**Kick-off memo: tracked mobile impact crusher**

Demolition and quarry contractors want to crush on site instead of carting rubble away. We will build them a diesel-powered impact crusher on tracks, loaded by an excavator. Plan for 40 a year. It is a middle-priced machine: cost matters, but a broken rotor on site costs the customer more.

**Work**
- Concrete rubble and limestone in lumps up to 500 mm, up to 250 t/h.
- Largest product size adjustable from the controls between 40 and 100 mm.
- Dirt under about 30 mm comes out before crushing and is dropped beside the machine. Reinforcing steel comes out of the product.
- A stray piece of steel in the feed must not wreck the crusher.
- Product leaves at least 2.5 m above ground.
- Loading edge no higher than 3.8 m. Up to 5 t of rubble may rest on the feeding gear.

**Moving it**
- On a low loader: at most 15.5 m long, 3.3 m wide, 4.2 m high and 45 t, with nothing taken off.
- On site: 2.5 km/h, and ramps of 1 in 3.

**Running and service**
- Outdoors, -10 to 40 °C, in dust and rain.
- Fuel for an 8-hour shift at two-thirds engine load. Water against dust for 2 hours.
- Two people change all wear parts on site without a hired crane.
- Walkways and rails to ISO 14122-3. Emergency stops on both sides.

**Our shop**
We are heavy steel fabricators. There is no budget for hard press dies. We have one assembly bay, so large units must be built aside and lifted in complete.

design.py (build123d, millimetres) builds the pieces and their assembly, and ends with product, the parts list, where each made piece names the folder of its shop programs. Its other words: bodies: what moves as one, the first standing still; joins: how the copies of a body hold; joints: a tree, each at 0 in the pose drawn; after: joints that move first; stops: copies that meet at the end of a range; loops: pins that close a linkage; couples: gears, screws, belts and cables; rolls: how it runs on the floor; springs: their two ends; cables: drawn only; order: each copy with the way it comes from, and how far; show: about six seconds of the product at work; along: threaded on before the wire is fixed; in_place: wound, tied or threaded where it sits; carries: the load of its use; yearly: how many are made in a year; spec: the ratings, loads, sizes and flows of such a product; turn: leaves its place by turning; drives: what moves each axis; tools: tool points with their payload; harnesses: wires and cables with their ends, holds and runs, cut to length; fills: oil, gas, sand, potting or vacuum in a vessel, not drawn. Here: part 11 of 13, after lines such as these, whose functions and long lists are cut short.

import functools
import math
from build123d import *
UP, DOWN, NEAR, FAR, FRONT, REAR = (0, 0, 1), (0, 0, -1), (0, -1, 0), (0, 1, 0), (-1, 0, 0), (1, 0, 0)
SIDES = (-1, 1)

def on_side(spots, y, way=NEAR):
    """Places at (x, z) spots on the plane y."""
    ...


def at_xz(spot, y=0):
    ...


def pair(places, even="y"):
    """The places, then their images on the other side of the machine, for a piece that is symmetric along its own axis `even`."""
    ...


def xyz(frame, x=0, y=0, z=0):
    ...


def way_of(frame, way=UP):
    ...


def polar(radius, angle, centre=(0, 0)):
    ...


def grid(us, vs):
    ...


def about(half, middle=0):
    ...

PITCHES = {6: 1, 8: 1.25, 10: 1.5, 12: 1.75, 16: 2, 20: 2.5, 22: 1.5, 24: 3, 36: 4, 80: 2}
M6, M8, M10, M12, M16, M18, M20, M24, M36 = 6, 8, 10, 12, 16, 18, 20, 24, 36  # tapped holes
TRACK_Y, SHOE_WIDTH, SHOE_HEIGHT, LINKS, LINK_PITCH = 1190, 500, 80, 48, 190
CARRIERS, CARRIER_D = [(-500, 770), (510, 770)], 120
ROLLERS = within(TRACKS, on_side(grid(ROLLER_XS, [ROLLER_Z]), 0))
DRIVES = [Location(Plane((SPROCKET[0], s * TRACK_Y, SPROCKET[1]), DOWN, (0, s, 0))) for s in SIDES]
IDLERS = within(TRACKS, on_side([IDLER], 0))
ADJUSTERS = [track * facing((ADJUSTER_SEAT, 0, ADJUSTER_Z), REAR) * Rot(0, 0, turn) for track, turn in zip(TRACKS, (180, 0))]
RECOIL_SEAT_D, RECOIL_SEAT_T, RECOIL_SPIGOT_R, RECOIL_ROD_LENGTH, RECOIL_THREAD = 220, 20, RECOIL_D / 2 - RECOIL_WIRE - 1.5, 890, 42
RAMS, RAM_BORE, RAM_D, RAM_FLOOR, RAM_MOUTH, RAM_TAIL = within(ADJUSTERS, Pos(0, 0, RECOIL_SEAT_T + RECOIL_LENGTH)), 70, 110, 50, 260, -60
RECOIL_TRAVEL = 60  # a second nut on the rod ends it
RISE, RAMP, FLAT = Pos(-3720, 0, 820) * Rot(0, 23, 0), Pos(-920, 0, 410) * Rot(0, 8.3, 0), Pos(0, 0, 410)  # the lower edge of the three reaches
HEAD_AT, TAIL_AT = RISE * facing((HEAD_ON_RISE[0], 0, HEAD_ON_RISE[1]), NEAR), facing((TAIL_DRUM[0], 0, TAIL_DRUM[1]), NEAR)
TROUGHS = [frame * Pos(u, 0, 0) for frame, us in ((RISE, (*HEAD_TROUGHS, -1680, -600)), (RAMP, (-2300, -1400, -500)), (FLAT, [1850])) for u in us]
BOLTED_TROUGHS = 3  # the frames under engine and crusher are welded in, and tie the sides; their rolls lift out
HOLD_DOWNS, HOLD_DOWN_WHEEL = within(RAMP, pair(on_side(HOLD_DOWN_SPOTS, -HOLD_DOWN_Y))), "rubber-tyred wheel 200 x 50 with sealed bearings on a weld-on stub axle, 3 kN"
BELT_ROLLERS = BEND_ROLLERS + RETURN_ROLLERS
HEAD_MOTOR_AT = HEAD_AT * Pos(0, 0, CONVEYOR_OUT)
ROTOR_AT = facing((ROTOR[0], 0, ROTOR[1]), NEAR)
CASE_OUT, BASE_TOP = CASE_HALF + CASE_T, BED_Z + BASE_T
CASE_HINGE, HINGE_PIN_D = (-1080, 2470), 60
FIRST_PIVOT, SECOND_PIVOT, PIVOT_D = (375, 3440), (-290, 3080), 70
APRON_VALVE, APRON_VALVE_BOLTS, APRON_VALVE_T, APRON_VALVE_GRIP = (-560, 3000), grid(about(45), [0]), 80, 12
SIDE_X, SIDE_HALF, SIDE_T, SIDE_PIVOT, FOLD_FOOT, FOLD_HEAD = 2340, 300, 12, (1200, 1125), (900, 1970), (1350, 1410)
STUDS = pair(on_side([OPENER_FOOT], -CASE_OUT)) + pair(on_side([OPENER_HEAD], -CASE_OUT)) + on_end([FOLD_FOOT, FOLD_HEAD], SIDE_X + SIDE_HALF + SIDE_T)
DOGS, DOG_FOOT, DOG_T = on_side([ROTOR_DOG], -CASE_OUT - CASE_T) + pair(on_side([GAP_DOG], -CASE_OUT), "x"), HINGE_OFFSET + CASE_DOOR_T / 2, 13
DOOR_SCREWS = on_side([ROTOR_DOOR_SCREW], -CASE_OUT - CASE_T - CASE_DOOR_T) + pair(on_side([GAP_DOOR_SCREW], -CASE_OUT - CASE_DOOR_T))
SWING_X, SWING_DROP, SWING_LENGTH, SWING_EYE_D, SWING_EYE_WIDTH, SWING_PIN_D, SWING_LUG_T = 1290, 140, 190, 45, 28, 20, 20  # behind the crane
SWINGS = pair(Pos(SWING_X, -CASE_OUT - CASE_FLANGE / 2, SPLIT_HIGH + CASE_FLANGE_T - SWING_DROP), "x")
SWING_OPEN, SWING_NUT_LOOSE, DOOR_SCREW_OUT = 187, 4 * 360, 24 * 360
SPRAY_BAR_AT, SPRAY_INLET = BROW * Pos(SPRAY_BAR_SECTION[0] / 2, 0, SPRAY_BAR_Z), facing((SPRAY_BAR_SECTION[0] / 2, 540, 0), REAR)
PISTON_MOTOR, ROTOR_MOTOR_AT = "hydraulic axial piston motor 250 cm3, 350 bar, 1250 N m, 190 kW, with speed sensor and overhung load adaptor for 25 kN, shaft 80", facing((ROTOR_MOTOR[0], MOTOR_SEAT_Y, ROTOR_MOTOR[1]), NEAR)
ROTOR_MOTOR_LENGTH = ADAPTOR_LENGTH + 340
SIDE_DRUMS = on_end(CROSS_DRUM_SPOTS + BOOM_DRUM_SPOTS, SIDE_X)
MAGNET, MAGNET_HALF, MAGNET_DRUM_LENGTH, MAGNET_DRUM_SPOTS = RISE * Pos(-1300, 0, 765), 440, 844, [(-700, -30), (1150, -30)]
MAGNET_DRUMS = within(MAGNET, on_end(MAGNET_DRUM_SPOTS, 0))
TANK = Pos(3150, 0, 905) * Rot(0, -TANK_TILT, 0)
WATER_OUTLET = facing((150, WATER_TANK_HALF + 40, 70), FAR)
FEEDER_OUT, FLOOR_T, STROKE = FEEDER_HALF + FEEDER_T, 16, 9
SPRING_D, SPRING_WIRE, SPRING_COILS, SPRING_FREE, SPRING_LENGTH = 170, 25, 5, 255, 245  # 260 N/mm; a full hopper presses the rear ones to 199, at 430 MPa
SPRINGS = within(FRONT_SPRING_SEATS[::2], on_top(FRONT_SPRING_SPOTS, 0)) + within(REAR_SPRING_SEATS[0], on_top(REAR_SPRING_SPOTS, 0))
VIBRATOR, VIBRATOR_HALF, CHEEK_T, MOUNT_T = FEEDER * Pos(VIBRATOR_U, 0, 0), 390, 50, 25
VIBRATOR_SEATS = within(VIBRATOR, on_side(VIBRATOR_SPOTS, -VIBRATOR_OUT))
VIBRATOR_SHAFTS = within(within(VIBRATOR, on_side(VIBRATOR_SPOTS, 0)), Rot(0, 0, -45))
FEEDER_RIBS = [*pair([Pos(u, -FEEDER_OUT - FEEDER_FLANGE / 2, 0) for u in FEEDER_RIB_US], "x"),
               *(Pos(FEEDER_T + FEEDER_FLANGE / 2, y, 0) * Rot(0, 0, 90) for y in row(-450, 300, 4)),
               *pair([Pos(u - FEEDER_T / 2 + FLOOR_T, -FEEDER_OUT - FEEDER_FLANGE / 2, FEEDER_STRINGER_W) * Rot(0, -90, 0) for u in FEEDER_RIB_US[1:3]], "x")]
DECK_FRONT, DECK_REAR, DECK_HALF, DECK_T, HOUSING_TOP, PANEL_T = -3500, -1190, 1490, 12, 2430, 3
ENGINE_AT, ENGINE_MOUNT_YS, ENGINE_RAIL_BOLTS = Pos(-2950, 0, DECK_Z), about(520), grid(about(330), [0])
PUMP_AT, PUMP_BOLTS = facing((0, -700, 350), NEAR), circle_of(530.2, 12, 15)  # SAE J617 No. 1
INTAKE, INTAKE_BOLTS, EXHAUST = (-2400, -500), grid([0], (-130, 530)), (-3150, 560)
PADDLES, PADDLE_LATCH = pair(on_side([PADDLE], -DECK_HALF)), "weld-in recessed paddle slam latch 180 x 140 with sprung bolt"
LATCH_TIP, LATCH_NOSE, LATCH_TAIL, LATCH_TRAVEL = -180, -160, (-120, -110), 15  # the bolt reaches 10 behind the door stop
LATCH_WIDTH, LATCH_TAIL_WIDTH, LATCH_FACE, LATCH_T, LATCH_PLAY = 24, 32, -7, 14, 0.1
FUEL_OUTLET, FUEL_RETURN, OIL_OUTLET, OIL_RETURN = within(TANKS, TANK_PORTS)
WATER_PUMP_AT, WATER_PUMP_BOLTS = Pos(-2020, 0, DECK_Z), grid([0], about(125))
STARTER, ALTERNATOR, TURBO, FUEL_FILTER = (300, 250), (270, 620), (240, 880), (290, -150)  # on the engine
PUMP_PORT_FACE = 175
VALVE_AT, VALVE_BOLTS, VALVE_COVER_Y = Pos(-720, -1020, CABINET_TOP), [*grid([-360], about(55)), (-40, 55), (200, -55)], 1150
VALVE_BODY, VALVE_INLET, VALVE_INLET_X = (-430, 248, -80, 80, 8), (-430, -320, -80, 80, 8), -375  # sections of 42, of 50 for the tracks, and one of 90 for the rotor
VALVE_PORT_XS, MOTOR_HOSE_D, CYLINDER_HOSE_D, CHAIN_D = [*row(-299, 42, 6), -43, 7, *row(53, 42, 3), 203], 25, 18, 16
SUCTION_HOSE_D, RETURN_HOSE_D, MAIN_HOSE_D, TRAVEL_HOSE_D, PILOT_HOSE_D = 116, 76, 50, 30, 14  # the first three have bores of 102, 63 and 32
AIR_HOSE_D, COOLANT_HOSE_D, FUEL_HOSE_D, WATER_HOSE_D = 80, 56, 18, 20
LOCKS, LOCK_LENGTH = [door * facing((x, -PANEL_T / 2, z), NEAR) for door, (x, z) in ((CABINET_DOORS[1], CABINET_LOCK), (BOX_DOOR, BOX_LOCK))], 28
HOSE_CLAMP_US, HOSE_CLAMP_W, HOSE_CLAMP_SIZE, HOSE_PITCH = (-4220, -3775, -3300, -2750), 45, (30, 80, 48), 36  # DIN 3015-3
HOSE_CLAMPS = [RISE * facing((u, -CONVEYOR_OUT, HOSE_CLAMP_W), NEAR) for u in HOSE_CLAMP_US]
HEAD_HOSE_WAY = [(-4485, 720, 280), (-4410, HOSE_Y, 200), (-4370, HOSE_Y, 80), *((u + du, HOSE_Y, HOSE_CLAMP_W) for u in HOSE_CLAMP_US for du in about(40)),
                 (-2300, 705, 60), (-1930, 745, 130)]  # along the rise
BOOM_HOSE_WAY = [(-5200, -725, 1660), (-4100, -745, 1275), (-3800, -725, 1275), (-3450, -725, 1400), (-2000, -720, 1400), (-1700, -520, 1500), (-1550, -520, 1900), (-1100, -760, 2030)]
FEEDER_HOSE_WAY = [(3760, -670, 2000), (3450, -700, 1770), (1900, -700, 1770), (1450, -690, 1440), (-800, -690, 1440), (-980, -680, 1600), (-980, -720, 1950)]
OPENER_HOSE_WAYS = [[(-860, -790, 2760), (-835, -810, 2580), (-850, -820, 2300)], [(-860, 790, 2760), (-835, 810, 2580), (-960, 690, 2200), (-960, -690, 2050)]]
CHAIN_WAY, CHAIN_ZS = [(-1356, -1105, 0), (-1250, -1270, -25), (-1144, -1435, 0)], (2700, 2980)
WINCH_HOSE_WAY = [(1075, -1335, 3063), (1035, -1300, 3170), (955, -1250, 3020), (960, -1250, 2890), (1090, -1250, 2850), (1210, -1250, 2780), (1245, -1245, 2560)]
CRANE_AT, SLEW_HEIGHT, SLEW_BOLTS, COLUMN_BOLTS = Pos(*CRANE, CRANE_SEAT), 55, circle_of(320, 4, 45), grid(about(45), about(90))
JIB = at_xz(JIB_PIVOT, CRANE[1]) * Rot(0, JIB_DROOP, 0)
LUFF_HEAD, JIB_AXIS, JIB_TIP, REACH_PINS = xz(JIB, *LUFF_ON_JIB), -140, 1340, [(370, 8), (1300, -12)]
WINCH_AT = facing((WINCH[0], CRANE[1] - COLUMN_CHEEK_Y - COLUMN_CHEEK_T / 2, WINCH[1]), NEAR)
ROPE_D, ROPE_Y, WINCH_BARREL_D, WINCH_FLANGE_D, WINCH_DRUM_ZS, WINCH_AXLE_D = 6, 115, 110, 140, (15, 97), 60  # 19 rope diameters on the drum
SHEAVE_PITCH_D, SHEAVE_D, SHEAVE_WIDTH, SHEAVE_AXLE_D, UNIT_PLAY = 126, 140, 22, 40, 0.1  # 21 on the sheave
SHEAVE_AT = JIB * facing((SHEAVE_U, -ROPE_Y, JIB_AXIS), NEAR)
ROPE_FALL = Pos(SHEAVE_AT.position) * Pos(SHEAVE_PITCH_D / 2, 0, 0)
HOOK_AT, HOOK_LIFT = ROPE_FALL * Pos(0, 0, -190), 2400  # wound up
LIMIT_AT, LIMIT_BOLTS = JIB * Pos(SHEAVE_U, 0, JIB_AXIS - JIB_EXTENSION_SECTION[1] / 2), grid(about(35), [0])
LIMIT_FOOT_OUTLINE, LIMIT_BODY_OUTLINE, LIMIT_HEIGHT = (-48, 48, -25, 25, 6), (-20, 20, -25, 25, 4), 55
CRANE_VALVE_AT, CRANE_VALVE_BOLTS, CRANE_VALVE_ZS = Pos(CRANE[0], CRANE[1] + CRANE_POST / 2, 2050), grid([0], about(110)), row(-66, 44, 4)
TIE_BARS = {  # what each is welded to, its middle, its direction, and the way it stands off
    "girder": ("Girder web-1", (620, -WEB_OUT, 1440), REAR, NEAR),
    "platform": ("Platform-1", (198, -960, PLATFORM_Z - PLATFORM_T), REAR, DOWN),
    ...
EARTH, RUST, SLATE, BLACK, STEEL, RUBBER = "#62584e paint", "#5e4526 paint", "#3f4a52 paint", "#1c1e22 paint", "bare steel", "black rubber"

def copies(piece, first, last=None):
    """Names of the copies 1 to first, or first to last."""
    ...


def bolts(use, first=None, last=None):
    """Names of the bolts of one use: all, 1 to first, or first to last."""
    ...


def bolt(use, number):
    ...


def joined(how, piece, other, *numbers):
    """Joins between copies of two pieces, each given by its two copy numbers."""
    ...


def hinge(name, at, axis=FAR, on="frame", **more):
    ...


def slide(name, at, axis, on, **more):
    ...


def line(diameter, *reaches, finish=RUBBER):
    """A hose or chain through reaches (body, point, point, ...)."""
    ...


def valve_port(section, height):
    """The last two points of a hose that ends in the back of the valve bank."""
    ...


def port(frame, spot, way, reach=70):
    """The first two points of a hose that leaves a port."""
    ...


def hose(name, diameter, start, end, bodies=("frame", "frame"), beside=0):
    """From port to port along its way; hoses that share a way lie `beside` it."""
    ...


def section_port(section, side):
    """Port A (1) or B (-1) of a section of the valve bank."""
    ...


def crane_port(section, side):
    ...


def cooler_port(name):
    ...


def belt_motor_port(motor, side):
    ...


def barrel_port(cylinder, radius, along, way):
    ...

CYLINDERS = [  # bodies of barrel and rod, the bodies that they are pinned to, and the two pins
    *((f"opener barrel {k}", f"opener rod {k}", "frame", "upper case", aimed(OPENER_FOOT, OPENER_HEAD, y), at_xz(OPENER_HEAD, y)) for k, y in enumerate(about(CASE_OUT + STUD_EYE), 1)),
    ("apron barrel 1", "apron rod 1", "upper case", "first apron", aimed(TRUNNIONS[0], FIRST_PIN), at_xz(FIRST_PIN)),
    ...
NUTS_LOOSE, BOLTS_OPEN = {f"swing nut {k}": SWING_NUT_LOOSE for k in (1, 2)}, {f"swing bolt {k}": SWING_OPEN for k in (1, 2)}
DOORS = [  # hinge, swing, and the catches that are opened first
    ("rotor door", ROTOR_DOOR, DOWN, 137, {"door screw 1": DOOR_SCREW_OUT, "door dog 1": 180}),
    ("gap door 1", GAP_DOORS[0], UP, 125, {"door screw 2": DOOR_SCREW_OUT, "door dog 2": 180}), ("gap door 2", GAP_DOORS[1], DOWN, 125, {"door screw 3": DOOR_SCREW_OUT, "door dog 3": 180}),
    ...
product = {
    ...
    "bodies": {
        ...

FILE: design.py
        "side tail drum": ["Side drum shell-3", "Small drum stub-4", "Small drum stub-5", "Take-up insert-3", "Take-up insert-4"],
        "side drum": ["Side drum shell-4", "Small drum stub-6", "Small drum hub-2", "Take-up insert-8", "Belt motor shaft-2"],
        "magnet tail drum": ["Magnet drum shell-1", "Small drum stub-7", "Small drum stub-8", "Take-up insert-5", "Take-up insert-6"],
        "magnet drum": ["Magnet drum shell-2", "Small drum stub-9", "Small drum hub-3", "Take-up insert-9", "Belt motor shaft-3"],
        "fold barrel": ["Fold cylinder barrel-1"],
        "fold rod": ["Fold cylinder rod-1"],
        "feeder": ["Feeder side-1", "Feeder side-2", "Feeder floor-1", "Feeder back-1", *copies("Feeder flange", 4),
            *copies("Feeder rib", len(FEEDER_RIBS)), *copies("Grizzly bearer", 5), *copies("Spring bracket", 2),
            *copies("Short spring bracket", 2), "Rear spring web-1",
            "Front spring seat-2", "Front spring seat-4", "Spring bracket web-1", "Spring bracket web-2", "Rear spring cheek-1", "Rear spring cheek-2", "Rear spring seat-2",
            "Pan liner-1", "Grizzly-1", "Grizzly-2", *bolts("grizzly"), "Vibrator mount-1", "Motor side cheek-1", "Gear side cheek-1",
            "Vibrator sump-1", *copies("Vibrator gusset", 6), *copies("Vibrator bearing outer ring", 4), "Gear cover-1", *bolts("gear cover"), "Vibrator cap-1", "Feeder motor-1",
            *bolts("feeder motor"), *bolts("vibrator"), "Vibrator gasket-1", *copies("Oil plug", 2), "Breather-1"],
        "vibrator 1": ["Vibrator shaft-1", "Vibrator bearing inner ring-1", "Vibrator bearing inner ring-2", "Eccentric weight-1", *bolts("weight", 2), "Gear key-1", "Timing gear-1", "Feeder motor shaft-1"],
        "vibrator 2": ["Vibrator shaft-2", "Vibrator bearing inner ring-3", "Vibrator bearing inner ring-4", "Eccentric weight-2", *bolts("weight", 3, 4), "Gear key-2", "Timing gear-2"],
        "engine door 1": ["Near engine door-1", "Paddle latch-1", "Door hinge socket-1", "Door hinge socket-2"],
        "engine door 2": ["Far engine door-1", "Paddle latch-2", "Door hinge socket-3", "Door hinge socket-4"],
        "cabinet door 1": ["Left cabinet door-1", "Door hinge socket-5", "Door hinge socket-6", "Door stop-3"],
        "cabinet door 2": ["Right cabinet door-1", "Door hinge socket-7", "Door hinge socket-8"],
        "control door": ["Control box door-1", "Door hinge socket-9", "Door hinge socket-10"],
        **{f"door lock {k}": [f"Door lock-{k}", f"Door lock cam-{k}"] for k in (1, 2)},
        **{f"latch bolt {k}": [f"Latch bolt-{k}"] for k in (1, 2)},
        "crane slew": ["Slew ring-1", "Column foot-1", "Column cheek-1", "Column cheek-2", "Column back-1", *bolts("column"), "Winch-1", *bolts("winch"), "Jib pin-3"],
        "crane luff": ["Jib tube-1", "Jib root plate-1", "Jib root plate-2", "Jib head plate-1", "Jib head plate-2", "Jib lug-1", "Jib lug-2", "Jib pin-1", "Jib pin-2", "Cylinder pin-1",
            "Jib slide-1", bolt("jib slide", 1)],
        "crane reach": ["Jib extension-1", "Jib lug-3", "Jib lug-4", "Cylinder pin-2", "Sheave axle-1", "Jib slide-2", bolt("jib slide", 2), "Hoist limit valve-1", *bolts("hoist limit")],
        "winch": ["Winch drum-1"],
        "sheave": ["Sheave-1"],
        "hook": ["Hook block-1"],
        "luff barrel": ["Luff cylinder barrel-1"],
        "luff rod": ["Luff cylinder rod-1"],
        "reach barrel": ["Reach cylinder barrel-1"],
        "reach rod": ["Reach cylinder rod-1"],
    },
    "joins": [  # welds are MAG fillets
        *joined("weld", "Roller bar", "Track beam", (1, 1), (2, 1), (3, 2), (4, 2)),
        *joined("weld", "Beam end", "Track beam", (1, 1), (2, 2)),
        *joined("weld", "Beam bulkhead", "Track beam", (1, 1), (2, 2), (3, 1), (4, 2)),
        *joined("weld", "Beam diaphragm", "Track beam", (1, 1), (2, 2)),
        *joined("weld", "Drive plate", "Beam end", (1, 1), (2, 2)),
        *joined("weld", "Drive plate", "Roller bar", (1, 2), (2, 3)),
        *joined("weld", "Drive shroud", "Drive plate", (1, 1), (2, 2)),
        *joined("weld", "Drive shroud", "Track beam", (1, 1), (2, 2)),
        *joined("weld", "Door liner", "Rotor door", (1, 1)),
        *joined("weld", "Door liner", "Far rotor panel", (2, 1)),
        *joined("press", "Rotor pulley", "Rotor shaft", (1, 1)),
        *joined("weld", "Idler cheek", "Track beam", (1, 1), (2, 1), (3, 2), (4, 2)),
        *joined("weld", "Idler cheek", "Roller bar", (1, 1), (2, 2), (3, 3), (4, 4)),
        *joined("weld", "Idler guide", "Idler cheek", (1, 1), (2, 1), (3, 2), (4, 2), (5, 3), (6, 3), (7, 4), (8, 4)),
        *joined("weld", "Idler guide", "Track beam", *((k, 1 + (k > 4)) for k in range(1, 9))),
        *joined("weld", "Carrier post", "Track beam", (1, 1), (2, 1), (3, 2), (4, 2)),
        *joined("weld", "Chain guard", "Roller bar", (1, 1), (2, 1), (3, 2), (4, 2), (5, 3), (6, 3), (7, 4), (8, 4)),
        *joined("weld", "Track step", "Track beam", (1, 1), (2, 2)),
        *joined("press", "Carrier shaft", "Carrier post", (1, 1), (2, 2), (3, 3), (4, 4)),
        *joined("press", "Idler bush", "Idler", (1, 1), (2, 1), (3, 2), (4, 2)),
        *joined("press", "Idler seal", "Idler", (1, 1), (2, 1), (3, 2), (4, 2)),
        *joined("press", "Adjuster piston", "Idler yoke", (1, 1), (2, 2)),
        *joined("press", "Piston seal", "Adjuster piston", (1, 1), (2, 2)),  # stretched into its groove
        *joined("press", "Idler shaft", "Idler yoke", (1, 1), (2, 2)),
        *joined("weld", "Axle beam", "Track beam", (1, 1), (1, 2), (2, 1), (2, 2)),
        *joined("weld", "Axle beam", "Girder web", (1, 1), (1, 2), (2, 1), (2, 2)),
        *joined("weld", "Cross member", "Girder web", (1, 1), (1, 2), (2, 1), (2, 2), (3, 1), (3, 2), (4, 1), (4, 2), (5, 1), (5, 2)),
        *joined("weld", "Top flange", "Girder web", (1, 1), (2, 2)),
        *joined("weld", "Bottom flange", "Girder web", (1, 1), (2, 2)),
        *joined("weld", "Boom top flange", "Girder web", (1, 1), (2, 2)),
        *joined("weld", "Boom bottom flange", "Girder web", (1, 1), (2, 2)),
        *joined("weld", "Belt window rim", "Girder web", (1, 1), (2, 2)),
        *joined("weld", "Tank window rim", "Girder web", (1, 1), (2, 2)),
        *joined("weld", "Hose window rim", "Girder web", (1, 1), (2, 2)),
        *joined("weld", "Waist flange", "Girder web", (1, 1), (2, 2)),
        *joined("weld", "Girder rib", "Girder web", (1, 1), (2, 1), (3, 1), (4, 2), (5, 2), (6, 2)),
        *joined("weld", "Girder rib", "Top flange", (1, 1), (2, 1), (3, 1), (4, 2), (5, 2), (6, 2)),
        *joined("weld", "Boom knee rib", "Girder web", (1, 1), (2, 1), (3, 2), (4, 2)),
        *joined("weld", "Boom knee rib", "Boom top flange", (1, 1), (2, 1), (3, 2), (4, 2)),
        *joined("weld", "Boom knee rib", "Boom bottom flange", (1, 1), (2, 1), (3, 2), (4, 2)),
        ["Frame step-1", "Girder web-1", "weld"],
        *joined("weld", "Axle gusset", "Track beam", (1, 1), (2, 1), (3, 2), (4, 2)),
        *joined("weld", "Axle gusset", "Girder web", (1, 1), (2, 1), (3, 2), (4, 2)),
        *joined("weld", "Axle gusset", "Axle beam", (1, 1), (2, 2), (3, 1), (4, 2)),
        *joined("weld", "Tow pad", "Girder web", (1, 1), (2, 2)),
        *joined("weld", "Tail plate", "Girder web", (1, 1), (1, 2)),
        *joined("weld", "Tail plate", "Top flange", (1, 1), (1, 2)),
        *([cheek, f"{other}-{k}", "weld"] for cheek, k in (("Long girder cheek-1", 1), ("Short girder cheek-3", 2), ("Short girder cheek-1", 1), ("Short girder cheek-2", 2))
          for other in ("Girder web", "Top flange")),
        *joined("weld", "Lashing eye", "Waist flange", (1, 1), (2, 2)),
        *joined("weld", "Conveyor tie", "Conveyor side", (3, 1), (3, 2), (4, 1), (4, 2), (5, 1), (5, 2)),
        *joined("weld", "Hold-down axle", "Conveyor side", (1, 1), (2, 1), (3, 2), (4, 2)),
        *joined("weld", "Head side", "Conveyor side", (1, 1), (2, 2)),
        *joined("weld", "Head side", "Conveyor tie", (1, 1), (1, 2), (2, 1), (2, 2)),
        *joined("weld", "Splice plate", "Conveyor side", (1, 1), (2, 2)),
        *joined("weld", "Splice plate", "Head side", (1, 1), (2, 2)),
        *joined("weld", "Splice post", "Conveyor side", (1, 1), (2, 2)),
        *joined("weld", "Conveyor stringer", "Conveyor side", (1, 1), (2, 2)),
        *joined("weld", "Hanger pad", "Conveyor side", (1, 1), (2, 1), (3, 1), (4, 2), (5, 2), (6, 2)),
        *joined("weld", "Conveyor stringer", "Conveyor side", (3, 1), (4, 2)),
        *joined("weld", "Conveyor stringer", "Head side", (3, 1), (4, 2)),
        *joined("weld", "Conveyor tie", "Conveyor side", (6, 1), (6, 2)),
        *joined("glue", "Drum lagging", "Drum shell", (1, 1), (2, 2)),
        *joined("weld", "Drum pad", "Head side", (1, 1), (2, 2)),
        *joined("weld", "Head hood", "Head side", (1, 1), (1, 2)),
        *joined("weld", "Return guard", "Head side", (1, 1), (2, 2)),
        *joined("weld", "Tail guard", "Conveyor side", (1, 1), (1, 2)),
        *joined("weld", "Conveyor edge bar", "Conveyor side", (1, 1), (2, 2)),
        *joined("weld", "Troughing set", "Conveyor side", *grid(range(BOLTED_TROUGHS + 1, len(TROUGHS) + 1), (1, 2))),
        *joined("weld", "Skirt board", "Conveyor side", (1, 1), (2, 2)),
        *joined("weld", "Skirt end", "Skirt board", (1, 1), (1, 2)),
        *joined("weld", "Take-up lug", "Conveyor side", (1, 1), (2, 2)),
        *joined("weld", "Drum stub", "Drum shell", (1, 1), (2, 2), (3, 2)),
        ["Drum hub-1", "Drum shell-1", "weld"],
        *joined("clamp", "Drum bearing insert", "Drum stub", (1, 1), (2, 2), (3, 3)),  # every bearing insert grips by its own collar
        *joined("weld", "Cover bow", "Head side", (1, 1), (1, 2)),
        *joined("weld", "Roller bracket", "Axle beam", (1, 2), (2, 2)),
        *([name, "Head side-1", "weld"] for name in copies("Hose clamp", len(HOSE_CLAMPS))),
        *joined("weld", "Case front wall", "Lower case side", (1, 1), (1, 2)),
        *joined("weld", "Case rear wall", "Lower case side", (1, 1), (1, 2)),
        *joined("weld", "Feed plate", "Lower case side", (1, 1), (1, 2)),
        ["Case rear wall-1", "Feed plate-1", "weld"],
        *joined("weld", "Base flange", "Lower case side", (1, 1), (2, 2)),
        *joined("weld", "Base gusset", "Lower case side", (1, 1), (2, 1), (3, 1), (4, 1), (5, 2), (6, 2), (7, 2), (8, 2)),
        *joined("weld", "Base gusset", "Base flange", (1, 1), (2, 1), (3, 1), (4, 1), (5, 2), (6, 2), (7, 2), (8, 2)),
        *joined("weld", "Lower front flange", "Lower case side", (1, 1), (2, 2)),
        *joined("weld", "Lower rear flange", "Lower case side", (1, 1), (2, 2)),
        *joined("weld", "Case waist rib", "Lower case side", (1, 1), (2, 2)),
        *joined("weld", "Case waist rib", "Base gusset", (1, 3), (1, 4), (2, 7), (2, 8)),
        *joined("weld", "Long case rib", "Lower case side", (1, 1), (2, 1), (3, 2), (4, 2)),
        *joined("weld", "Long case rib", "Lower rear flange", (2, 1), (4, 2)),
        *joined("weld", "Cylinder stud", "Lower case side", (1, 1), (2, 2)),
        *joined("weld", "Guard post", "Lower case side", (1, 2), (2, 2), (3, 2)),
        *joined("press", "Rotor disc", "Rotor shaft", (1, 1), (2, 1), (3, 1), (4, 1)),  # discs, inner rings and labyrinths are warmed and shrunk on
        *joined("weld", "Rotor disc", "Rotor disc", (2, 1), (3, 2), (4, 3)),
        *joined("press", "Rotor bearing inner ring", "Rotor shaft", (1, 1), (2, 1)),
        *joined("press", "Inner labyrinth", "Rotor shaft", (1, 1), (2, 1)),
        *joined("press", "Outer labyrinth", "Rotor shaft", (1, 1), (2, 1)),
        *joined("weld", "Panel flange", "Rotor panel", (1, 1)),
        *joined("weld", "Panel flange", "Far rotor panel", (2, 1)),
        *joined("weld", "Panel lifting rib", "Rotor panel", (1, 1)),
        *joined("weld", "Panel lifting rib", "Far rotor panel", (2, 1)),
        *joined("weld", "Door hinge pin", "Rotor panel", (11, 1), (12, 1)),
        *joined("weld", "Lower case side", "Door hinge pin", (1, 13), (1, 14), (2, 15), (2, 16)),
        *joined("weld", "Rotor door", "Door hinge socket", (1, 11), (1, 12)),
        *joined("weld", "Gap door", "Door hinge socket", (1, 13), (1, 14), (2, 15), (2, 16)),
        *joined("weld", "Door handle", "Rotor door", (1, 1)),
        *joined("weld", "Door handle", "Gap door", (2, 1), (3, 2)),
        *joined("weld", "Upper case side", "Cylinder stud", (1, 3), (2, 4)),
        *joined("weld", "Case roof", "Upper case side", (1, 1), (1, 2)),
        *joined("weld", "Near upper flange", "Upper case side", (1, 1)),
        *joined("weld", "Far upper flange", "Upper case side", (1, 2)),
        *joined("weld", "Hinge cheek", "Upper case side", (1, 1), (2, 2)),
        *joined("weld", "Middle case rib", "Upper case side", (1, 1), (2, 2)),
        *joined("weld", "Middle case rib", "Near upper flange", (1, 1)),
        *joined("weld", "Middle case rib", "Far upper flange", (2, 1)),
        *joined("weld", "Short case rib", "Upper case side", (1, 1), (2, 1), (3, 2), (4, 2), (5, 1), (6, 2)),
        *joined("weld", "Short case rib", "Near upper flange", (1, 1)),
        *joined("weld", "Short case rib", "Far upper flange", (3, 1)),
        *joined("weld", "Spray bar", "Upper case side", (1, 1), (1, 2)),
        *joined("weld", "Swing lug", "Lower case side", (1, 1), (2, 1), (3, 2), (4, 2)),
        *joined("press", "Swing pin", "Swing lug", (1, 1), (1, 2), (2, 3), (2, 4)),
        *joined("weld", "Tension lug", "Top flange", (1, 2)),
        *joined("weld", "Trunnion lug", "Case roof", (1, 1), (2, 1)),
        *joined("weld", "Roof beam", "Case roof", (1, 1), (2, 1)),
        *joined("weld", "Roof beam", "Upper case side", *grid((1, 2), (1, 2))),
        *joined("weld", "First apron arm", "First apron plate", *grid(range(1, 5), [1])),
        *joined("weld", "Second apron arm", "Second apron plate", (1, 1), (2, 1)),
        *joined("weld", "Second apron lug", "Second apron plate", (1, 1), (2, 1)),
        ["Second apron beam-1", "Second apron plate-1", "weld"],
        *joined("weld", "Second apron beam", "Second apron arm", (1, 1), (1, 2)),
        *joined("weld", "Second apron beam", "Second apron lug", (1, 1), (1, 2)),
        *joined("weld", "Long pivot boss", "Second apron arm", (1, 1), (2, 2)),
        *joined("press", "Jib pin", "First apron arm", (4, 1), (4, 2)),
        *joined("press", "Jib pin", "Second apron lug", (5, 1), (5, 2)),
        *joined("press", "Case pin", "Hinge cheek", (1, 1), (2, 2)),
        *joined("snap", "Stud circlip", "Cylinder stud", *((k, k) for k in range(1, len(STUDS) + 1))),
        ["Motor plate-1", "Motor foot-1", "weld"],
        ["Motor pulley-1", "Rotor motor shaft-1", "press"],
        ["Belt guard rim-1", "Belt guard face-1", "weld"],
        *joined("weld", "Side conveyor plate", "Belt window rim", (1, 1), (1, 2), (2, 1), (2, 2)),
        ["Fold lug-1", "Girder web-2", "weld"],
        ["Fold lug-1", "Top flange-2", "weld"],
        ["Fold lug-1", "Cylinder stud-5", "weld"],
        *joined("weld", "Chute front", "Chute side", (1, 1), (1, 2)),
        *joined("weld", "Chute back", "Chute side", (1, 1), (1, 2)),
        *joined("weld", "Chute stay", "Girder web", (1, 1), (2, 2)),
        *joined("weld", "Chute stay", "Chute side", (1, 1), (2, 2)),
        ["Chute apron-1", "Chute side-1", "weld"],
        ["Chute apron-1", "Chute front-1", "weld"],
        ["Chute apron-1", "Chute back-1", "weld"],
        ["Side boom plate-2", "Cylinder stud-6", "weld"],
        *joined("weld", "Side boom tie", "Side boom plate", (1, 1), (1, 2), (2, 1), (2, 2)),
        *joined("weld", "Cross slider bed", "Side conveyor plate", (1, 1), (1, 2)),
        *joined("weld", "Cross slider bed", "Side boom plate", (2, 1), (2, 2)),
        *joined("weld", "Small drum stub", "Side drum shell", (1, 1), (2, 1), (3, 2), (4, 3), (5, 3), (6, 4)),
        *joined("weld", "Small drum stub", "Magnet drum shell", (7, 1), (8, 1), (9, 2)),
        ["Small drum hub-1", "Side drum shell-2", "weld"],
        ["Small drum hub-2", "Side drum shell-4", "weld"],
        ["Small drum hub-3", "Magnet drum shell-2", "weld"],
        *joined("clamp", "Take-up insert", "Small drum stub", (1, 1), (2, 2), (3, 4), (4, 5), (5, 7), (6, 8), (7, 3), (8, 6), (9, 9)),
        *joined("press", "Cylinder pin", "Fold cheek", (3, 1), (4, 2)),
        *joined("weld", "Fold cheek", "Side conveyor plate", (1, 1), (2, 2)),
        *joined("weld", "Fold cheek", "Belt window rim", (1, 2), (2, 2)),
        *joined("weld", "Boom skirt", "Side boom plate", (1, 1), (2, 2)),
        *joined("weld", "Tank cradle", "Cross member", (1, 3), (1, 5), (2, 3), (2, 5)),
        *joined("weld", "Feeder floor", "Feeder side", (1, 1), (1, 2)),
        *joined("weld", "Feeder back", "Feeder side", (1, 1), (1, 2)),
        ["Feeder back-1", "Feeder floor-1", "weld"],
        *joined("weld", "Feeder flange", "Feeder side", (1, 1), (2, 2), (3, 1), (4, 2)),
        *joined("weld", "Feeder rib", "Feeder side", (1, 1), (2, 1), (3, 1), (4, 1), (5, 1), (6, 2), (7, 2), (8, 2), (9, 2), (10, 2)),
        *joined("weld", "Feeder rib", "Feeder flange", *grid(range(1, 6), (1, 3)), *grid(range(6, 11), (2, 4))),
        *joined("weld", "Feeder rib", "Feeder back", (11, 1), (12, 1), (13, 1), (14, 1)),
        *joined("weld", "Feeder rib", "Feeder floor", *grid(range(11, 15), [1])),
        *joined("weld", "Grizzly bearer", "Feeder side", *grid(range(1, 6), (1, 2))),
        *(join for bracket in ("Spring bracket", "Short spring bracket") for other in ("Feeder side", "Spring bracket web")
          for join in joined("weld", bracket, other, (1, 1), (2, 2))),
        *joined("weld", "Feeder rib", "Feeder side", (15, 1), (16, 1), (17, 2), (18, 2)),
        *joined("weld", "Front spring seat", "Spring bracket", (2, 1), (4, 2)),
        *joined("weld", "Front spring seat", "Short spring bracket", (2, 1), (4, 2)),
        *(join for bracket in ("Spring bracket", "Short spring bracket") for join in joined("weld", bracket, "Feeder flange", (1, 1), (1, 3), (2, 2), (2, 4))),
        *joined("weld", "Spring bracket web", "Front spring seat", (1, 2), (2, 4)),
        *joined("weld", "Rear spring cheek", "Feeder floor", (1, 1), (2, 1)),
        *joined("weld", "Rear spring seat", "Rear spring cheek", (2, 1), (2, 2)),
        *(["Rear spring web-1", other, "weld"] for other in ("Feeder floor-1", "Rear spring cheek-1", "Rear spring cheek-2", "Rear spring seat-2")),
        *joined("weld", "Front spring seat", "Top flange", (1, 1), (3, 2)),
        ["Rear spring seat-1", "Cross member-5", "weld"],
        ["Pan liner-1", "Feeder floor-1", "weld"],
        *joined("weld", "Motor side cheek", "Vibrator mount", (1, 1)),
        *joined("weld", "Gear side cheek", "Vibrator mount", (1, 1)),
        ["Vibrator sump-1", "Vibrator mount-1", "weld"],
        *joined("weld", "Vibrator sump", "Motor side cheek", (1, 1)),
        *joined("weld", "Vibrator sump", "Gear side cheek", (1, 1)),
        *joined("weld", "Vibrator gusset", "Vibrator mount", (1, 1), (2, 1), (3, 1), (4, 1), (5, 1), (6, 1)),
        *joined("weld", "Vibrator gusset", "Motor side cheek", (1, 1), (2, 1), (3, 1), (4, 1), (5, 1), (6, 1)),
        *joined("press", "Vibrator bearing inner ring", "Vibrator shaft", (1, 1), (2, 1), (3, 2), (4, 2)),
        *joined("press", "Vibrator bearing outer ring", "Motor side cheek", (2, 1), (4, 1)),
        *joined("press", "Vibrator bearing outer ring", "Gear side cheek", (1, 1), (3, 1)),
        ["Timing gear-1", "Vibrator shaft-1", "press"],
        ["Timing gear-2", "Vibrator shaft-2", "press"],
        *joined("weld", "Hopper back", "Hopper wing", (1, 1), (1, 2)),
        *joined("weld", "Upper wing rib", "Hopper wing", (1, 1), (2, 2)),
        ["Near lower wing rib-1", "Hopper wing-1", "weld"],
        ["Far lower wing rib-1", "Hopper wing-2", "weld"],
        *joined("weld", "Side lip", "Hopper wing", (1, 1), (2, 2)),
        ["Back lip-1", "Hopper back-1", "weld"],
        *joined("weld", "Corner rim", "Hopper wing", (1, 1), (2, 2)),
        *joined("weld", "Top rim", "Hopper wing", (1, 1), (2, 2)),
        *joined("weld", "Top rim", "Corner rim", (1, 1), (2, 2)),
        *joined("weld", "Front rim", "Hopper wing", (1, 1), (2, 2)),
        *joined("weld", "Front rim", "Top rim", (1, 1), (2, 2)),
        ["Back rim-1", "Hopper back-1", "weld"],
        ["Back rib-1", "Hopper back-1", "weld"],
        ["Back rib-1", "Near lower wing rib-1", "weld"],
        ["Back rib-1", "Far lower wing rib-1", "weld"],
        *joined("weld", "Rib cap", "Upper wing rib", (1, 1), (2, 2)),
        *joined("weld", "Front post fore side", "Hopper wing", (1, 1), (2, 2)),
        *joined("weld", "Front post aft side", "Hopper wing", (1, 1), (2, 2)),
        *joined("weld", "Rear post fore side", "Hopper wing", (1, 1), (2, 2)),
        *joined("weld", "Rear post aft side", "Hopper wing", (1, 1), (2, 2)),
        *joined("weld", "Front post face", "Front post fore side", (1, 1), (2, 2)),
        *joined("weld", "Front post face", "Front post aft side", (1, 1), (2, 2)),
        *joined("weld", "Rear post face", "Rear post fore side", (1, 1), (2, 2)),
        *joined("weld", "Rear post face", "Rear post aft side", (1, 1), (2, 2)),
        *joined("weld", "Post doubler", "Front post face", (1, 1), (3, 2)),
        *joined("weld", "Post doubler", "Rear post face", (2, 1), (4, 2)),
        *joined("weld", "Post foot", "Front post fore side", (1, 1), (3, 2)),
        *joined("weld", "Post foot", "Front post aft side", (1, 1), (3, 2)),
        *joined("weld", "Post foot", "Front post face", (1, 1), (3, 2)),
        *joined("weld", "Post foot", "Post doubler", (1, 1), (2, 2), (3, 3), (4, 4)),
        *joined("weld", "Post foot", "Rear post fore side", (2, 1), (4, 2)),
        *joined("weld", "Post foot", "Rear post aft side", (2, 1), (4, 2)),
        *joined("weld", "Post foot", "Rear post face", (2, 1), (4, 2)),
        *joined("weld", "Deck beam", "Top flange", (1, 1), (1, 2), (2, 1), (2, 2), (3, 1), (3, 2), (4, 1), (4, 2)),
        *joined("weld", "Deck edge", "Deck beam", (1, 1), (1, 2), (1, 3), (1, 4), (2, 1), (2, 2), (2, 3), (2, 4)),
        *joined("weld", "Deck skirt", "Deck edge", (1, 1), (2, 2)),
        *joined("weld", "Deck plate", "Deck beam", (1, 1), (1, 2), (1, 3), (1, 4)),
        *joined("weld", "Deck plate", "Deck edge", (1, 1), (1, 2)),
        *joined("weld", "Deck plate", "Engine rail", (1, 1), (1, 2)),
        ["Housing roof-1", "Housing front-1", "weld"],
        ["Grille panel-1", "Housing roof-1", "weld"],
        ["Grille panel-2", "Housing roof-1", "weld"],
        ["Housing bulkhead-1", "Housing roof-1", "weld"],
        ["Housing bulkhead-1", "Grille panel-1", "weld"],
        ["Housing bulkhead-1", "Grille panel-2", "weld"],
        ["Front sill-1", "Housing front-1", "weld"],
        ["Front sill-2", "Housing bulkhead-1", "weld"],
        *joined("weld", "Door stop", "Housing front", (1, 1), (2, 1)),
        ["Paddle latch-1", "Near engine door-1", "weld"],
        ["Paddle latch-2", "Far engine door-1", "weld"],
        ["Pre-cleaner-1", "Air cleaner-1", "clamp"],
        *joined("weld", "Tank end", "Tank shell", (1, 1), (2, 1), (3, 2), (4, 2)),
        *joined("weld", "Tank bottom", "Tank shell", (1, 1), (2, 2)),
        *joined("weld", "Tank bottom", "Tank end", (1, 1), (1, 2), (2, 3), (2, 4)),
        *joined("weld", "Walkway boss", "Tank shell", (1, 1), (2, 2), (3, 1), (4, 2)),
        # Of the tank fittings only neck or flange is welded: caps, glasses, elements and sender are screwed in afterwards
        *joined("weld", "Filler cap", "Tank shell", (1, 1), (2, 2)),
        *joined("weld", "Sight glass", "Tank shell", (1, 1), (2, 2)),
        *joined("weld", "Tank baffle", "Tank shell", (1, 1), (2, 2)),
        *([f"{name}-1", f"Tank shell-{k}", "weld"] for name, k in (("Fuel cock", 1), ("Fuel sender", 1), ("Suction strainer", 2), ("Return filter", 2))),
        ["Near walkway rail-1", "Walkway-1", "weld"],
        ["Rail post-1", "Walkway-1", "weld"],
        ["Rail post-1", "Near walkway rail-1", "weld"],
        ["Near knee rail-1", "Near walkway rail-1", "weld"],
        ["Near knee rail-1", "Rail post-1", "weld"],
        ["Far walkway rail-1", "Walkway-1", "weld"],
        ["Far knee rail-1", "Far walkway rail-1", "weld"],
        *joined("weld", "Outrigger", "Girder web", (1, 1), (2, 1), (3, 1)),
        ["Cabinet floor-1", "Cabinet body-1", "weld"],
        *joined("weld", "Cabinet jamb", "Cabinet body", (1, 1), (2, 1)),
        *joined("weld", "Cabinet jamb", "Cabinet floor", (1, 1), (2, 1), (3, 1)),
        ["Cabinet top-1", "Cabinet body-1", "weld"],
        ["Platform-1", "Cabinet body-1", "weld"],
        ["Toe step-1", "Platform-1", "weld"],
        ["Valve cover-1", "Cabinet top-1", "weld"],
        ["Valve cover face-1", "Cabinet top-1", "weld"],
        ["Valve cover face-1", "Valve cover-1", "weld"],
        ["Top step-1", "Valve cover-1", "weld"],
        ["Top step-1", "Valve cover face-1", "weld"],
        ["Stair rail-1", "Cabinet body-1", "weld"],
        ["Stair rail-1", "Top step-1", "weld"],
        ["Top step-1", "Cabinet top-1", "weld"],
        *(["Stair rail foot-1", other, "weld"] for other in ("Stair rail-1", "Platform-1")),
        ["Stair knee rail-1", "Stair rail-1", "weld"],
        ["Platform rail-1", "Platform-1", "weld"],
        *joined("weld", "Cabinet jamb", "Cabinet top", (1, 1), (2, 1), (3, 1)),
        ["Door stop-3", "Left cabinet door-1", "weld"],
        ["Cabinet jamb-4", "Control box-1", "weld"],
        ["Control box gasket-1", "Control box-1", "glue"],
        *joined("weld", "Control box end", "Control box", (1, 1), (2, 1)),
        *joined("weld", "Door hinge pin", "Grille panel", (1, 1), (2, 1), (3, 2), (4, 2)),
        *joined("weld", "Door hinge pin", "Cabinet jamb", (5, 1), (6, 1), (7, 2), (8, 2)),
        *joined("weld", "Door hinge pin", "Control box", (9, 1), (10, 1)),
        *joined("weld", "Door hinge socket", "Near engine door", (1, 1), (2, 1)),
        *joined("weld", "Door hinge socket", "Far engine door", (3, 1), (4, 1)),
        *joined("weld", "Door hinge socket", "Left cabinet door", (5, 1), (6, 1)),
        *joined("weld", "Door hinge socket", "Right cabinet door", (7, 1), (8, 1)),
        *joined("weld", "Door hinge socket", "Control box door", (9, 1), (10, 1)),
        *joined("weld", "Magnet guard", "Magnet beam", (1, 1), (1, 2)),
        *joined("weld", "Magnet guard rib", "Magnet guard", (1, 1), (2, 1)),
        *joined("weld", "Magnet guard bar", "Magnet guard", (1, 1), (2, 1)),
        *joined("weld", "Magnet guard bar", "Magnet guard rib", (1, 1), (1, 2), (2, 1), (2, 2)),
        *joined("weld", "Magnet tie", "Magnet beam", (1, 1), (1, 2), (2, 1), (2, 2), (3, 1), (3, 2)),
        *joined("weld", "Magnet lug", "Magnet beam", (1, 1), (2, 1), (3, 2), (4, 2)),
        *joined("weld", "Hoop tie", "Magnet hoop", (1, 1), (1, 2), (2, 1), (2, 2), (3, 1), (3, 2)),
        *joined("weld", "Hoop foot", "Magnet hoop", (1, 1), (2, 1), (3, 2), (4, 2)),
        *joined("weld", "Hoop gusset", "Magnet hoop", (1, 1), (2, 2)),
        *joined("weld", "Hoop gusset", "Hoop foot", (1, 2), (2, 4)),
        *joined("weld", "Front magnet link", "Hoop tie", (1, 1), (2, 1), (3, 2), (4, 2)),
        ["Crane bracket-1", "Girder web-1", "weld"],
        ["Crane bracket-1", "Waist flange-1", "weld"],
        ["Crane bracket lid-1", "Girder web-1", "weld"],
        ["Crane bracket lid-1", "Crane bracket-1", "weld"],
        ["Crane arm-1", "Girder web-1", "weld"],
        ["Crane arm-1", "Crane bracket lid-1", "weld"],
        ["Crane arm cap-1", "Crane arm-1", "weld"],
        ["Crane step-1", "Crane arm cap-1", "weld"],
        ["Crane post-1", "Crane arm-1", "weld"],
        ["Crane seat-1", "Crane post-1", "weld"],
        *([bush, "Control box-1", "weld"] for bush in copies("Weld bush", 6)),
        *joined("weld", "Weld bush", "Cabinet body", (7, 1), (8, 1)),
        *([f"Tie bar-{k}", wall, "weld"] for k, (wall, *_) in enumerate(TIE_BARS.values(), 1)),
        ["Tie bar-4", "Deck beam-4", "weld"],
        *joined("weld", "Column cheek", "Column foot", (1, 1), (2, 1)),
        ["Column back-1", "Column foot-1", "weld"],
        *joined("weld", "Column back", "Column cheek", (1, 1), (1, 2)),
        *joined("weld", "Jib root plate", "Jib tube", (1, 1), (2, 1)),
        *joined("weld", "Jib head plate", "Jib tube", (1, 1), (2, 1)),
        *joined("weld", "Jib lug", "Jib tube", (1, 1), (2, 1)),
        *joined("weld", "Jib lug", "Jib extension", (3, 1), (4, 1)),
        ["Sheave axle-1", "Jib extension-1", "weld"],
        *joined("press", "Jib pin", "Jib root plate", (1, 1), (1, 2), (2, 1), (2, 2)),
        *joined("press", "Jib pin", "Column cheek", (3, 1), (3, 2)),
        *joined("press", "Cylinder pin", "Jib lug", (1, 1), (1, 2), (2, 3), (2, 4)),
    ],
    "joints": [
        *(hinge(f"{name} {k}", xyz(place)) for name, places in (("sprocket", DRIVES), ("track roller", ROLLERS), ("carrier roller", pair(on_side(CARRIERS, -TRACK_Y))),
            ("bend roller", on_side(BELT_ROLLERS, 0)), ("hold-down wheel", HOLD_DOWNS)) for k, place in enumerate(places, 1)),
        *(slide(f"recoil {k}", xyz(place), FRONT, "frame", range=[0, RECOIL_TRAVEL]) for k, place in enumerate(IDLERS, 1)),
        *(hinge(f"idler {k}", xyz(place), on=f"recoil {k}") for k, place in enumerate(IDLERS, 1)),
        hinge("head drum", xyz(HEAD_AT), NEAR),
        hinge("tail drum", xyz(TAIL_AT), NEAR),
        hinge("rotor", xyz(ROTOR_AT), NEAR),
        hinge("motor pulley", xyz(ROTOR_MOTOR_AT), NEAR),
        *(hinge(f"swing bolt {k}", xyz(place), way_of(place, REAR), range=[0, SWING_OPEN], after={f"swing nut {k}": SWING_NUT_LOOSE}, holds_by=[f"Swing nut-{k}", f"{side} upper flange-1"])
          for k, (place, side) in enumerate(zip(SWINGS, ("Near", "Far")), 1)),
        *({**hinge(f"swing nut {k}", xyz(place, z=SWING_DROP), UP, f"swing bolt {k}", range=[0, SWING_NUT_LOOSE]), "type": "screw", "pitch": PITCHES[M24]} for k, place in enumerate(SWINGS, 1)),
        hinge("upper case", xyz(at_xz(CASE_HINGE)), NEAR, range=[0, 50], after={**NUTS_LOOSE, **BOLTS_OPEN}),
        # The aprons' ranges are their gap settings; the strokes of their cylinders are longer
        hinge("first apron", xyz(at_xz(FIRST_PIVOT)), on="upper case", range=[0, 7]),
        hinge("second apron", xyz(at_xz(SECOND_PIVOT)), on="upper case", range=[-1, 4]),
        slide("feeder", xyz(VIBRATOR), way_of(VIBRATOR_SHAFTS[0], FRONT), "frame", range=about(STROKE / 2), lifts_off=True),  # it has no guide: it rests on its springs, and the two unbalances throw it along this line
        *(hinge(f"vibrator {k}", xyz(place), NEAR, "feeder") for k, place in enumerate(VIBRATOR_SHAFTS, 1)),
        hinge("side boom", (SIDE_X, *SIDE_PIVOT), FRONT, range=[0, 75]),
        hinge("cross tail drum", xyz(SIDE_DRUMS[0]), FRONT),
        hinge("cross drum", xyz(SIDE_DRUMS[1]), FRONT),
        hinge("side tail drum", xyz(SIDE_DRUMS[2]), FRONT, "side boom"),
        hinge("side drum", xyz(SIDE_DRUMS[3]), FRONT, "side boom"),
        hinge("magnet tail drum", xyz(MAGNET_DRUMS[0]), way_of(MAGNET, FRONT)),
        hinge("magnet drum", xyz(MAGNET_DRUMS[1]), way_of(MAGNET, FRONT)),
        # The jib slews level out to 90 degrees, is raised there, and only then slews on to 210
        hinge("crane slew", xyz(CRANE_AT), DOWN, range=[0, 210], after={"crane luff": 60}),
        hinge("crane luff", xyz(JIB), NEAR, "crane slew", range=[0, 60], after={"crane slew": 90}),
        slide("crane reach", xyz(JIB, JIB_TIP / 2, 0, JIB_AXIS), way_of(JIB, REAR), "crane luff", range=[0, 700]),
        hinge("winch", xyz(WINCH_AT), FAR, "crane slew", range=[0, math.degrees(2 * HOOK_LIFT / (WINCH_BARREL_D + ROPE_D))], after={"crane slew": 90}),
        hinge("sheave", xyz(SHEAVE_AT), FAR, "crane reach"),
        {"name": "hook", "type": "cord", "on": "crane reach", "moves": "hook", "at": xyz(ROPE_FALL), "axis": DOWN, "range": [0, HOOK_LIFT], "after": {"crane slew": 90}},
        *(hinge(barrel, xyz(foot), way_of(foot, FAR), on) for barrel, rod, on, moves, foot, head in CYLINDERS),
        *(slide(rod, xyz(foot), way_of(foot), barrel) for barrel, rod, on, moves, foot, head in CYLINDERS),
        *(hinge(f"door dog {k}", xyz(place), way_of(place), holds_by=[bolt("dog", k), f"Door dog-{k}"]) for k, place in enumerate(DOGS, 1)),
        *({**hinge(f"door screw {k}", xyz(place), way_of(place), range=[0, DOOR_SCREW_OUT], comes_out=True), "type": "screw", "pitch": PITCHES[M16]} for k, place in enumerate(DOOR_SCREWS, 1)),
        *(hinge(name, xyz(place), axis, range=[0, swing], holds_by="hand", after=catches) for name, place, axis, swing, catches in DOORS),  # open they swing free; shut their catches hold them
        *(slide(f"latch bolt {k}", xyz(place, LATCH_NOSE, 0, LATCH_FACE - LATCH_T / 2), REAR, f"engine door {k}", range=[0, LATCH_TRAVEL]) for k, place in enumerate(PADDLES, 1)),  # the latch's own spring shoots it

        *(hinge(f"door lock {k}", xyz(place), axis, door, holds_by="hand") for k, (place, axis, door) in enumerate(zip(LOCKS, (NEAR, FAR), ("cabinet door 2", "control door")), 1)),  # the stops in its sleeve end it at a quarter turn, and the key lock keeps it shut
    ],
    "stops": [{"joint": f"recoil {k}", "at": at, "between": [f"Recoil nut-{nut}", f"Recoil seat-{k}"]} for k in (1, 2) for at, nut in ((0, k), (RECOIL_TRAVEL, k + 2))]
    + [{"joint": "first apron", "at": 0, "between": ["First apron arm-3", "Long pivot boss-1"]}],
    "couples": [
        *({"follows": f"idler {k}", "drive": f"sprocket {k}", "between": [f"Idler-{k}", f"Sprocket-{k}"], "belt": f"Track chain-{k}"} for k in (1, 2)),
        {"follows": "tail drum", "drive": "head drum", "between": ["Drum lagging-2", "Drum lagging-1"], "belt": "Main belt-1"},
        {"follows": "motor pulley", "drive": "rotor", "between": ["Motor pulley-1", "Rotor pulley-1"], "belt": "Rotor belt-1"},
        {"follows": "vibrator 2", "drive": "vibrator 1", "ratio": -1, "between": ["Timing gear-2", "Timing gear-1"]},
        {"follows": "magnet tail drum", "drive": "magnet drum", "between": ["Magnet drum shell-1", "Magnet drum shell-2"], "belt": "Magnet belt-1"},
        {"follows": "hook", "drive": "winch", "ratio": math.radians(WINCH_BARREL_D + ROPE_D) / 2, "drum": "Winch drum-1"},
        {"follows": "cross tail drum", "drive": "cross drum", "between": ["Side drum shell-1", "Side drum shell-2"], "belt": "Side belt-2"},
        {"follows": "side tail drum", "drive": "side drum", "between": ["Side drum shell-3", "Side drum shell-4"], "belt": "Side belt-1"},
    ],
    "loops": [{"between": [rod, moves], "at": xyz(head), "axis": way_of(head, FAR)} for barrel, rod, on, moves, foot, head in CYLINDERS],
    "springs": [{"copy": f"Feeder spring-{k}", "from": ["frame", xyz(place)], "to": ["feeder", xyz(place, z=SPRING_LENGTH)]} for k, place in enumerate(SPRINGS, 1)]
    + [{"copy": f"Recoil spring-{k}", "from": ["frame", xyz(seat, z=RECOIL_SEAT_T)], "to": [f"recoil {k}", xyz(ram)]} for k, (seat, ram) in enumerate(zip(ADJUSTERS, RAMS), 1)],
    # Oil: from the far tank through the strainer to the main pump, which gives 2 x 333 l/min at up to 350 bar to the valve bank; back through cooler and return filter.
    # Crushing takes 615 l/min: rotor 415, feeder 85, main belt 72, magnet 23, side conveyor 20. The pump's regulator keeps it within the engine's power.
    # Sections 0 to 11 of the bank: main belt, feeder, case opening, first and second apron, magnet, two tracks, side conveyor, its boom, crane valve, rotor.
    # Fuel: from the near tank through cock and filter to the engine, and back. Water: from the tank through the pump to the spray bar, at 3 bar.
    "cables": [
        *(line(MOTOR_HOSE_D, ("frame", xyz(HEAD_MOTOR_AT, 93, d, 127), *(xyz(RISE, u, -y, w + d) for u, y, w in HEAD_HOSE_WAY), *((x, y + d, z) for x, y, z in BOOM_HOSE_WAY),
            *section_port(0, side)[::-1])) for side, d in zip(SIDES, about(HOSE_PITCH / 2))),
        *(line(MOTOR_HOSE_D, ("feeder", xyz(VIBRATOR_SEATS[0], 103, d, 207), xyz(VIBRATOR_SEATS[0], 220 + d, d - 30, 207)),
            ("frame", *((x, y + d, z) for x, y, z in FEEDER_HOSE_WAY), *valve_port(1, 120 + 3 * d))) for d in about(14)),
        *(line(CYLINDER_HOSE_D, (barrel, *port(foot, (-47, 0, 610), FRONT, 35), xyz(foot, -90, 0, 480)), ("frame", *way, *valve_port(2, 160))) for (barrel, _, _, _, foot, _), way in zip(CYLINDERS, OPENER_HOSE_WAYS)),
        *(line(CYLINDER_HOSE_D, (barrel, xyz(foot, 0, -48, -170), xyz(foot, 0, -180, -170)), ("upper case", (-1200, y, 2820)), ("frame", (-1260, y, 2440), (-1020, y - 300, 2200), *valve_port(section, 160)))
          for (barrel, _, _, _, foot, _), y, section in zip(CYLINDERS[2:], (-380, -300), (3, 4))),
        *(line(CYLINDER_HOSE_D, ("crane slew", *((x, y + d, z) for x, y, z in WINCH_HOSE_WAY))) for d in about(10)),
        hose("suction", SUCTION_HOSE_D, port(OIL_OUTLET, (0, 0, 150), UP, 120), port(ENGINE_AT * PUMP_AT, (PUMP_PORT_FACE, -50, 270), REAR, 140)),
        *(hose(f"pump {k}", MAIN_HOSE_D, port(ENGINE_AT * PUMP_AT, (PUMP_PORT_FACE, 65, 340 + 80 * side), REAR), port(VALVE_AT, (VALVE_INLET_X, 80, 215 - 42 * side), FAR, 80)) for k, side in enumerate(SIDES, 1)),
        hose("load signal", PILOT_HOSE_D, port(ENGINE_AT * PUMP_AT, (PUMP_PORT_FACE, -50, 430), REAR), port(VALVE_AT, (VALVE_INLET_X - 38, 80, 125), FAR)),
        hose("to cooler", RETURN_HOSE_D, port(VALVE_AT, (VALVE_INLET_X, 80, 65), FAR, 110), cooler_port("oil in")),
        hose("from cooler", RETURN_HOSE_D, cooler_port("oil out"), port(OIL_RETURN, (0, 0, 130), UP, 100)),
        *(hose(f"rotor {k}", MAIN_HOSE_D, port(ROTOR_MOTOR_AT, (45 * side, 0, ROTOR_MOTOR_LENGTH), UP, 90), section_port(11, side)) for k, side in enumerate(SIDES, 1)),
        hose("rotor drain", CYLINDER_HOSE_D, port(ROTOR_MOTOR_AT, (-102, 0, ROTOR_MOTOR_LENGTH - 90), FRONT), port(OIL_RETURN, (0, -75, 55), NEAR)),
        *(hose(f"travel {k}", TRAVEL_HOSE_D, port(drive, (30 * side, 0, -320), DOWN, 60), section_port(5 + k, side), beside=11 * side) for k, drive in enumerate(DRIVES, 1) for side in SIDES),
        *(hose("magnet", MOTOR_HOSE_D, belt_motor_port(2, side), section_port(5, side), beside=9 * side) for side in SIDES),
        hose("cross belt", MOTOR_HOSE_D, belt_motor_port(0, -1), section_port(8, -1)),  # the two motors of the side conveyor lie in series
        hose("side belt", MOTOR_HOSE_D, belt_motor_port(1, -1), belt_motor_port(0, 1), ("side boom", "frame")),
        hose("side belt return", MOTOR_HOSE_D, belt_motor_port(1, 1), section_port(8, 1), ("side boom", "frame")),
        *(hose("fold", PILOT_HOSE_D, barrel_port(4, 37, along, NEAR), section_port(9, side), ("fold barrel", "frame"), 5 * side) for side, along in zip(SIDES, (85, 480))),
        *(hose(f"opener {k}", CYLINDER_HOSE_D, barrel_port(k - 1, 47, 90, FRONT), section_port(2, -1), (f"opener barrel {k}", "frame")) for k in (1, 2)),
        *(hose(f"apron {k}", CYLINDER_HOSE_D, barrel_port(k + 1, 47, -115, NEAR), section_port(k + 2, -1), (f"apron barrel {k}", "frame")) for k in (1, 2)),
        *(hose(f"apron relief {k}", CYLINDER_HOSE_D, barrel_port(k + 1, 47, -170, FRONT), port(at_xz(APRON_VALVE, -CASE_OUT), (-40 * side, -40, 80), UP, 50),
            (f"apron barrel {k}", "upper case")) for k, side in enumerate(SIDES, 1)),
        *(hose("crane", CYLINDER_HOSE_D, port(CRANE_VALVE_AT, (35 * side, 45, -92), DOWN), section_port(10, side), beside=7 * side) for side in SIDES),
        *(hose("slew", PILOT_HOSE_D, port(CRANE_AT, (15 * side - 225, 100, 5), FAR, 40), crane_port(0, side), beside=5 * side) for side in SIDES),
        *(hose("luff", PILOT_HOSE_D, barrel_port(5, 37, along, REAR), crane_port(1, side), ("luff barrel", "frame"), 5 * side) for side, along in zip(SIDES, (110, 290))),
        *(hose("reach", PILOT_HOSE_D, barrel_port(6, 29, along, FAR), crane_port(2, side), ("reach barrel", "frame"), 5 * side) for side, along in zip(SIDES, (90, 330))),
        hose("hoist limit", PILOT_HOSE_D, port(LIMIT_AT, (0, LIMIT_BODY_OUTLINE[3], -35), FAR, 40), port(CRANE_VALVE_AT, (0, 40, 92), UP, 50), ("crane reach", "frame")),
        *(hose("winch", CYLINDER_HOSE_D, port(Pos(0, 10 * side, 0), WINCH_HOSE_WAY[-1], REAR, 60), crane_port(3, side), ("crane slew", "frame"), 7 * side) for side in SIDES),
        hose("fuel", FUEL_HOSE_D, port(FUEL_OUTLET, (0, 0, 110), UP), port(ENGINE_AT, (FUEL_FILTER[0] + 45, FUEL_FILTER[1], 500), REAR)),
        hose("fuel return", FUEL_HOSE_D, port(ENGINE_AT, (170, -300, 660), REAR), port(FUEL_RETURN, (-18, 0, 45), UP)),
        hose("intake", AIR_HOSE_D, port(Pos(*INTAKE, HOUSING_TOP), (0, 500, 128), FAR, 170), port(ENGINE_AT, (TURBO[0], 100, TURBO[1]), FAR)),
        hose("charge air", AIR_HOSE_D, port(ENGINE_AT, (TURBO[0], 50, TURBO[1] + 95), UP), cooler_port("air in")),
        hose("cooled air", AIR_HOSE_D, cooler_port("air out"), port(ENGINE_AT, (-170, 300, 680), FRONT, 100)),
        hose("hot water", COOLANT_HOSE_D, port(ENGINE_AT, (60, 580, 640), FAR), cooler_port("water in")),
        hose("cooled water", COOLANT_HOSE_D, cooler_port("water out"), port(ENGINE_AT, (150, 580, 250), FAR)),
        hose("water", WATER_HOSE_D, port(TANK * WATER_OUTLET, (0, 0, 0), UP, 40), port(WATER_PUMP_AT, (50, -85, 80), REAR)),
        hose("spray", WATER_HOSE_D, port(SPRAY_BAR_AT * SPRAY_INLET, (0, 0, 0), UP, 50), port(WATER_PUMP_AT, (50, -50, 80), REAR), ("upper case", "frame")),
        line(ROPE_D, ("crane slew", xyz(WINCH_AT, 0, (WINCH_BARREL_D + ROPE_D) / 2, sum(WINCH_DRUM_ZS) / 2)),
             ("crane reach", *(xyz(SHEAVE_AT, *polar(SHEAVE_PITCH_D / 2, angle)) for angle in range(90, 10, -15)), xyz(ROPE_FALL)), ("hook", xyz(HOOK_AT)), finish=STEEL),
        *(line(CHAIN_D, ("frame", *((x, y, z + sag) for x, y, sag in CHAIN_WAY)), finish=BLACK) for z in CHAIN_ZS),
    ],
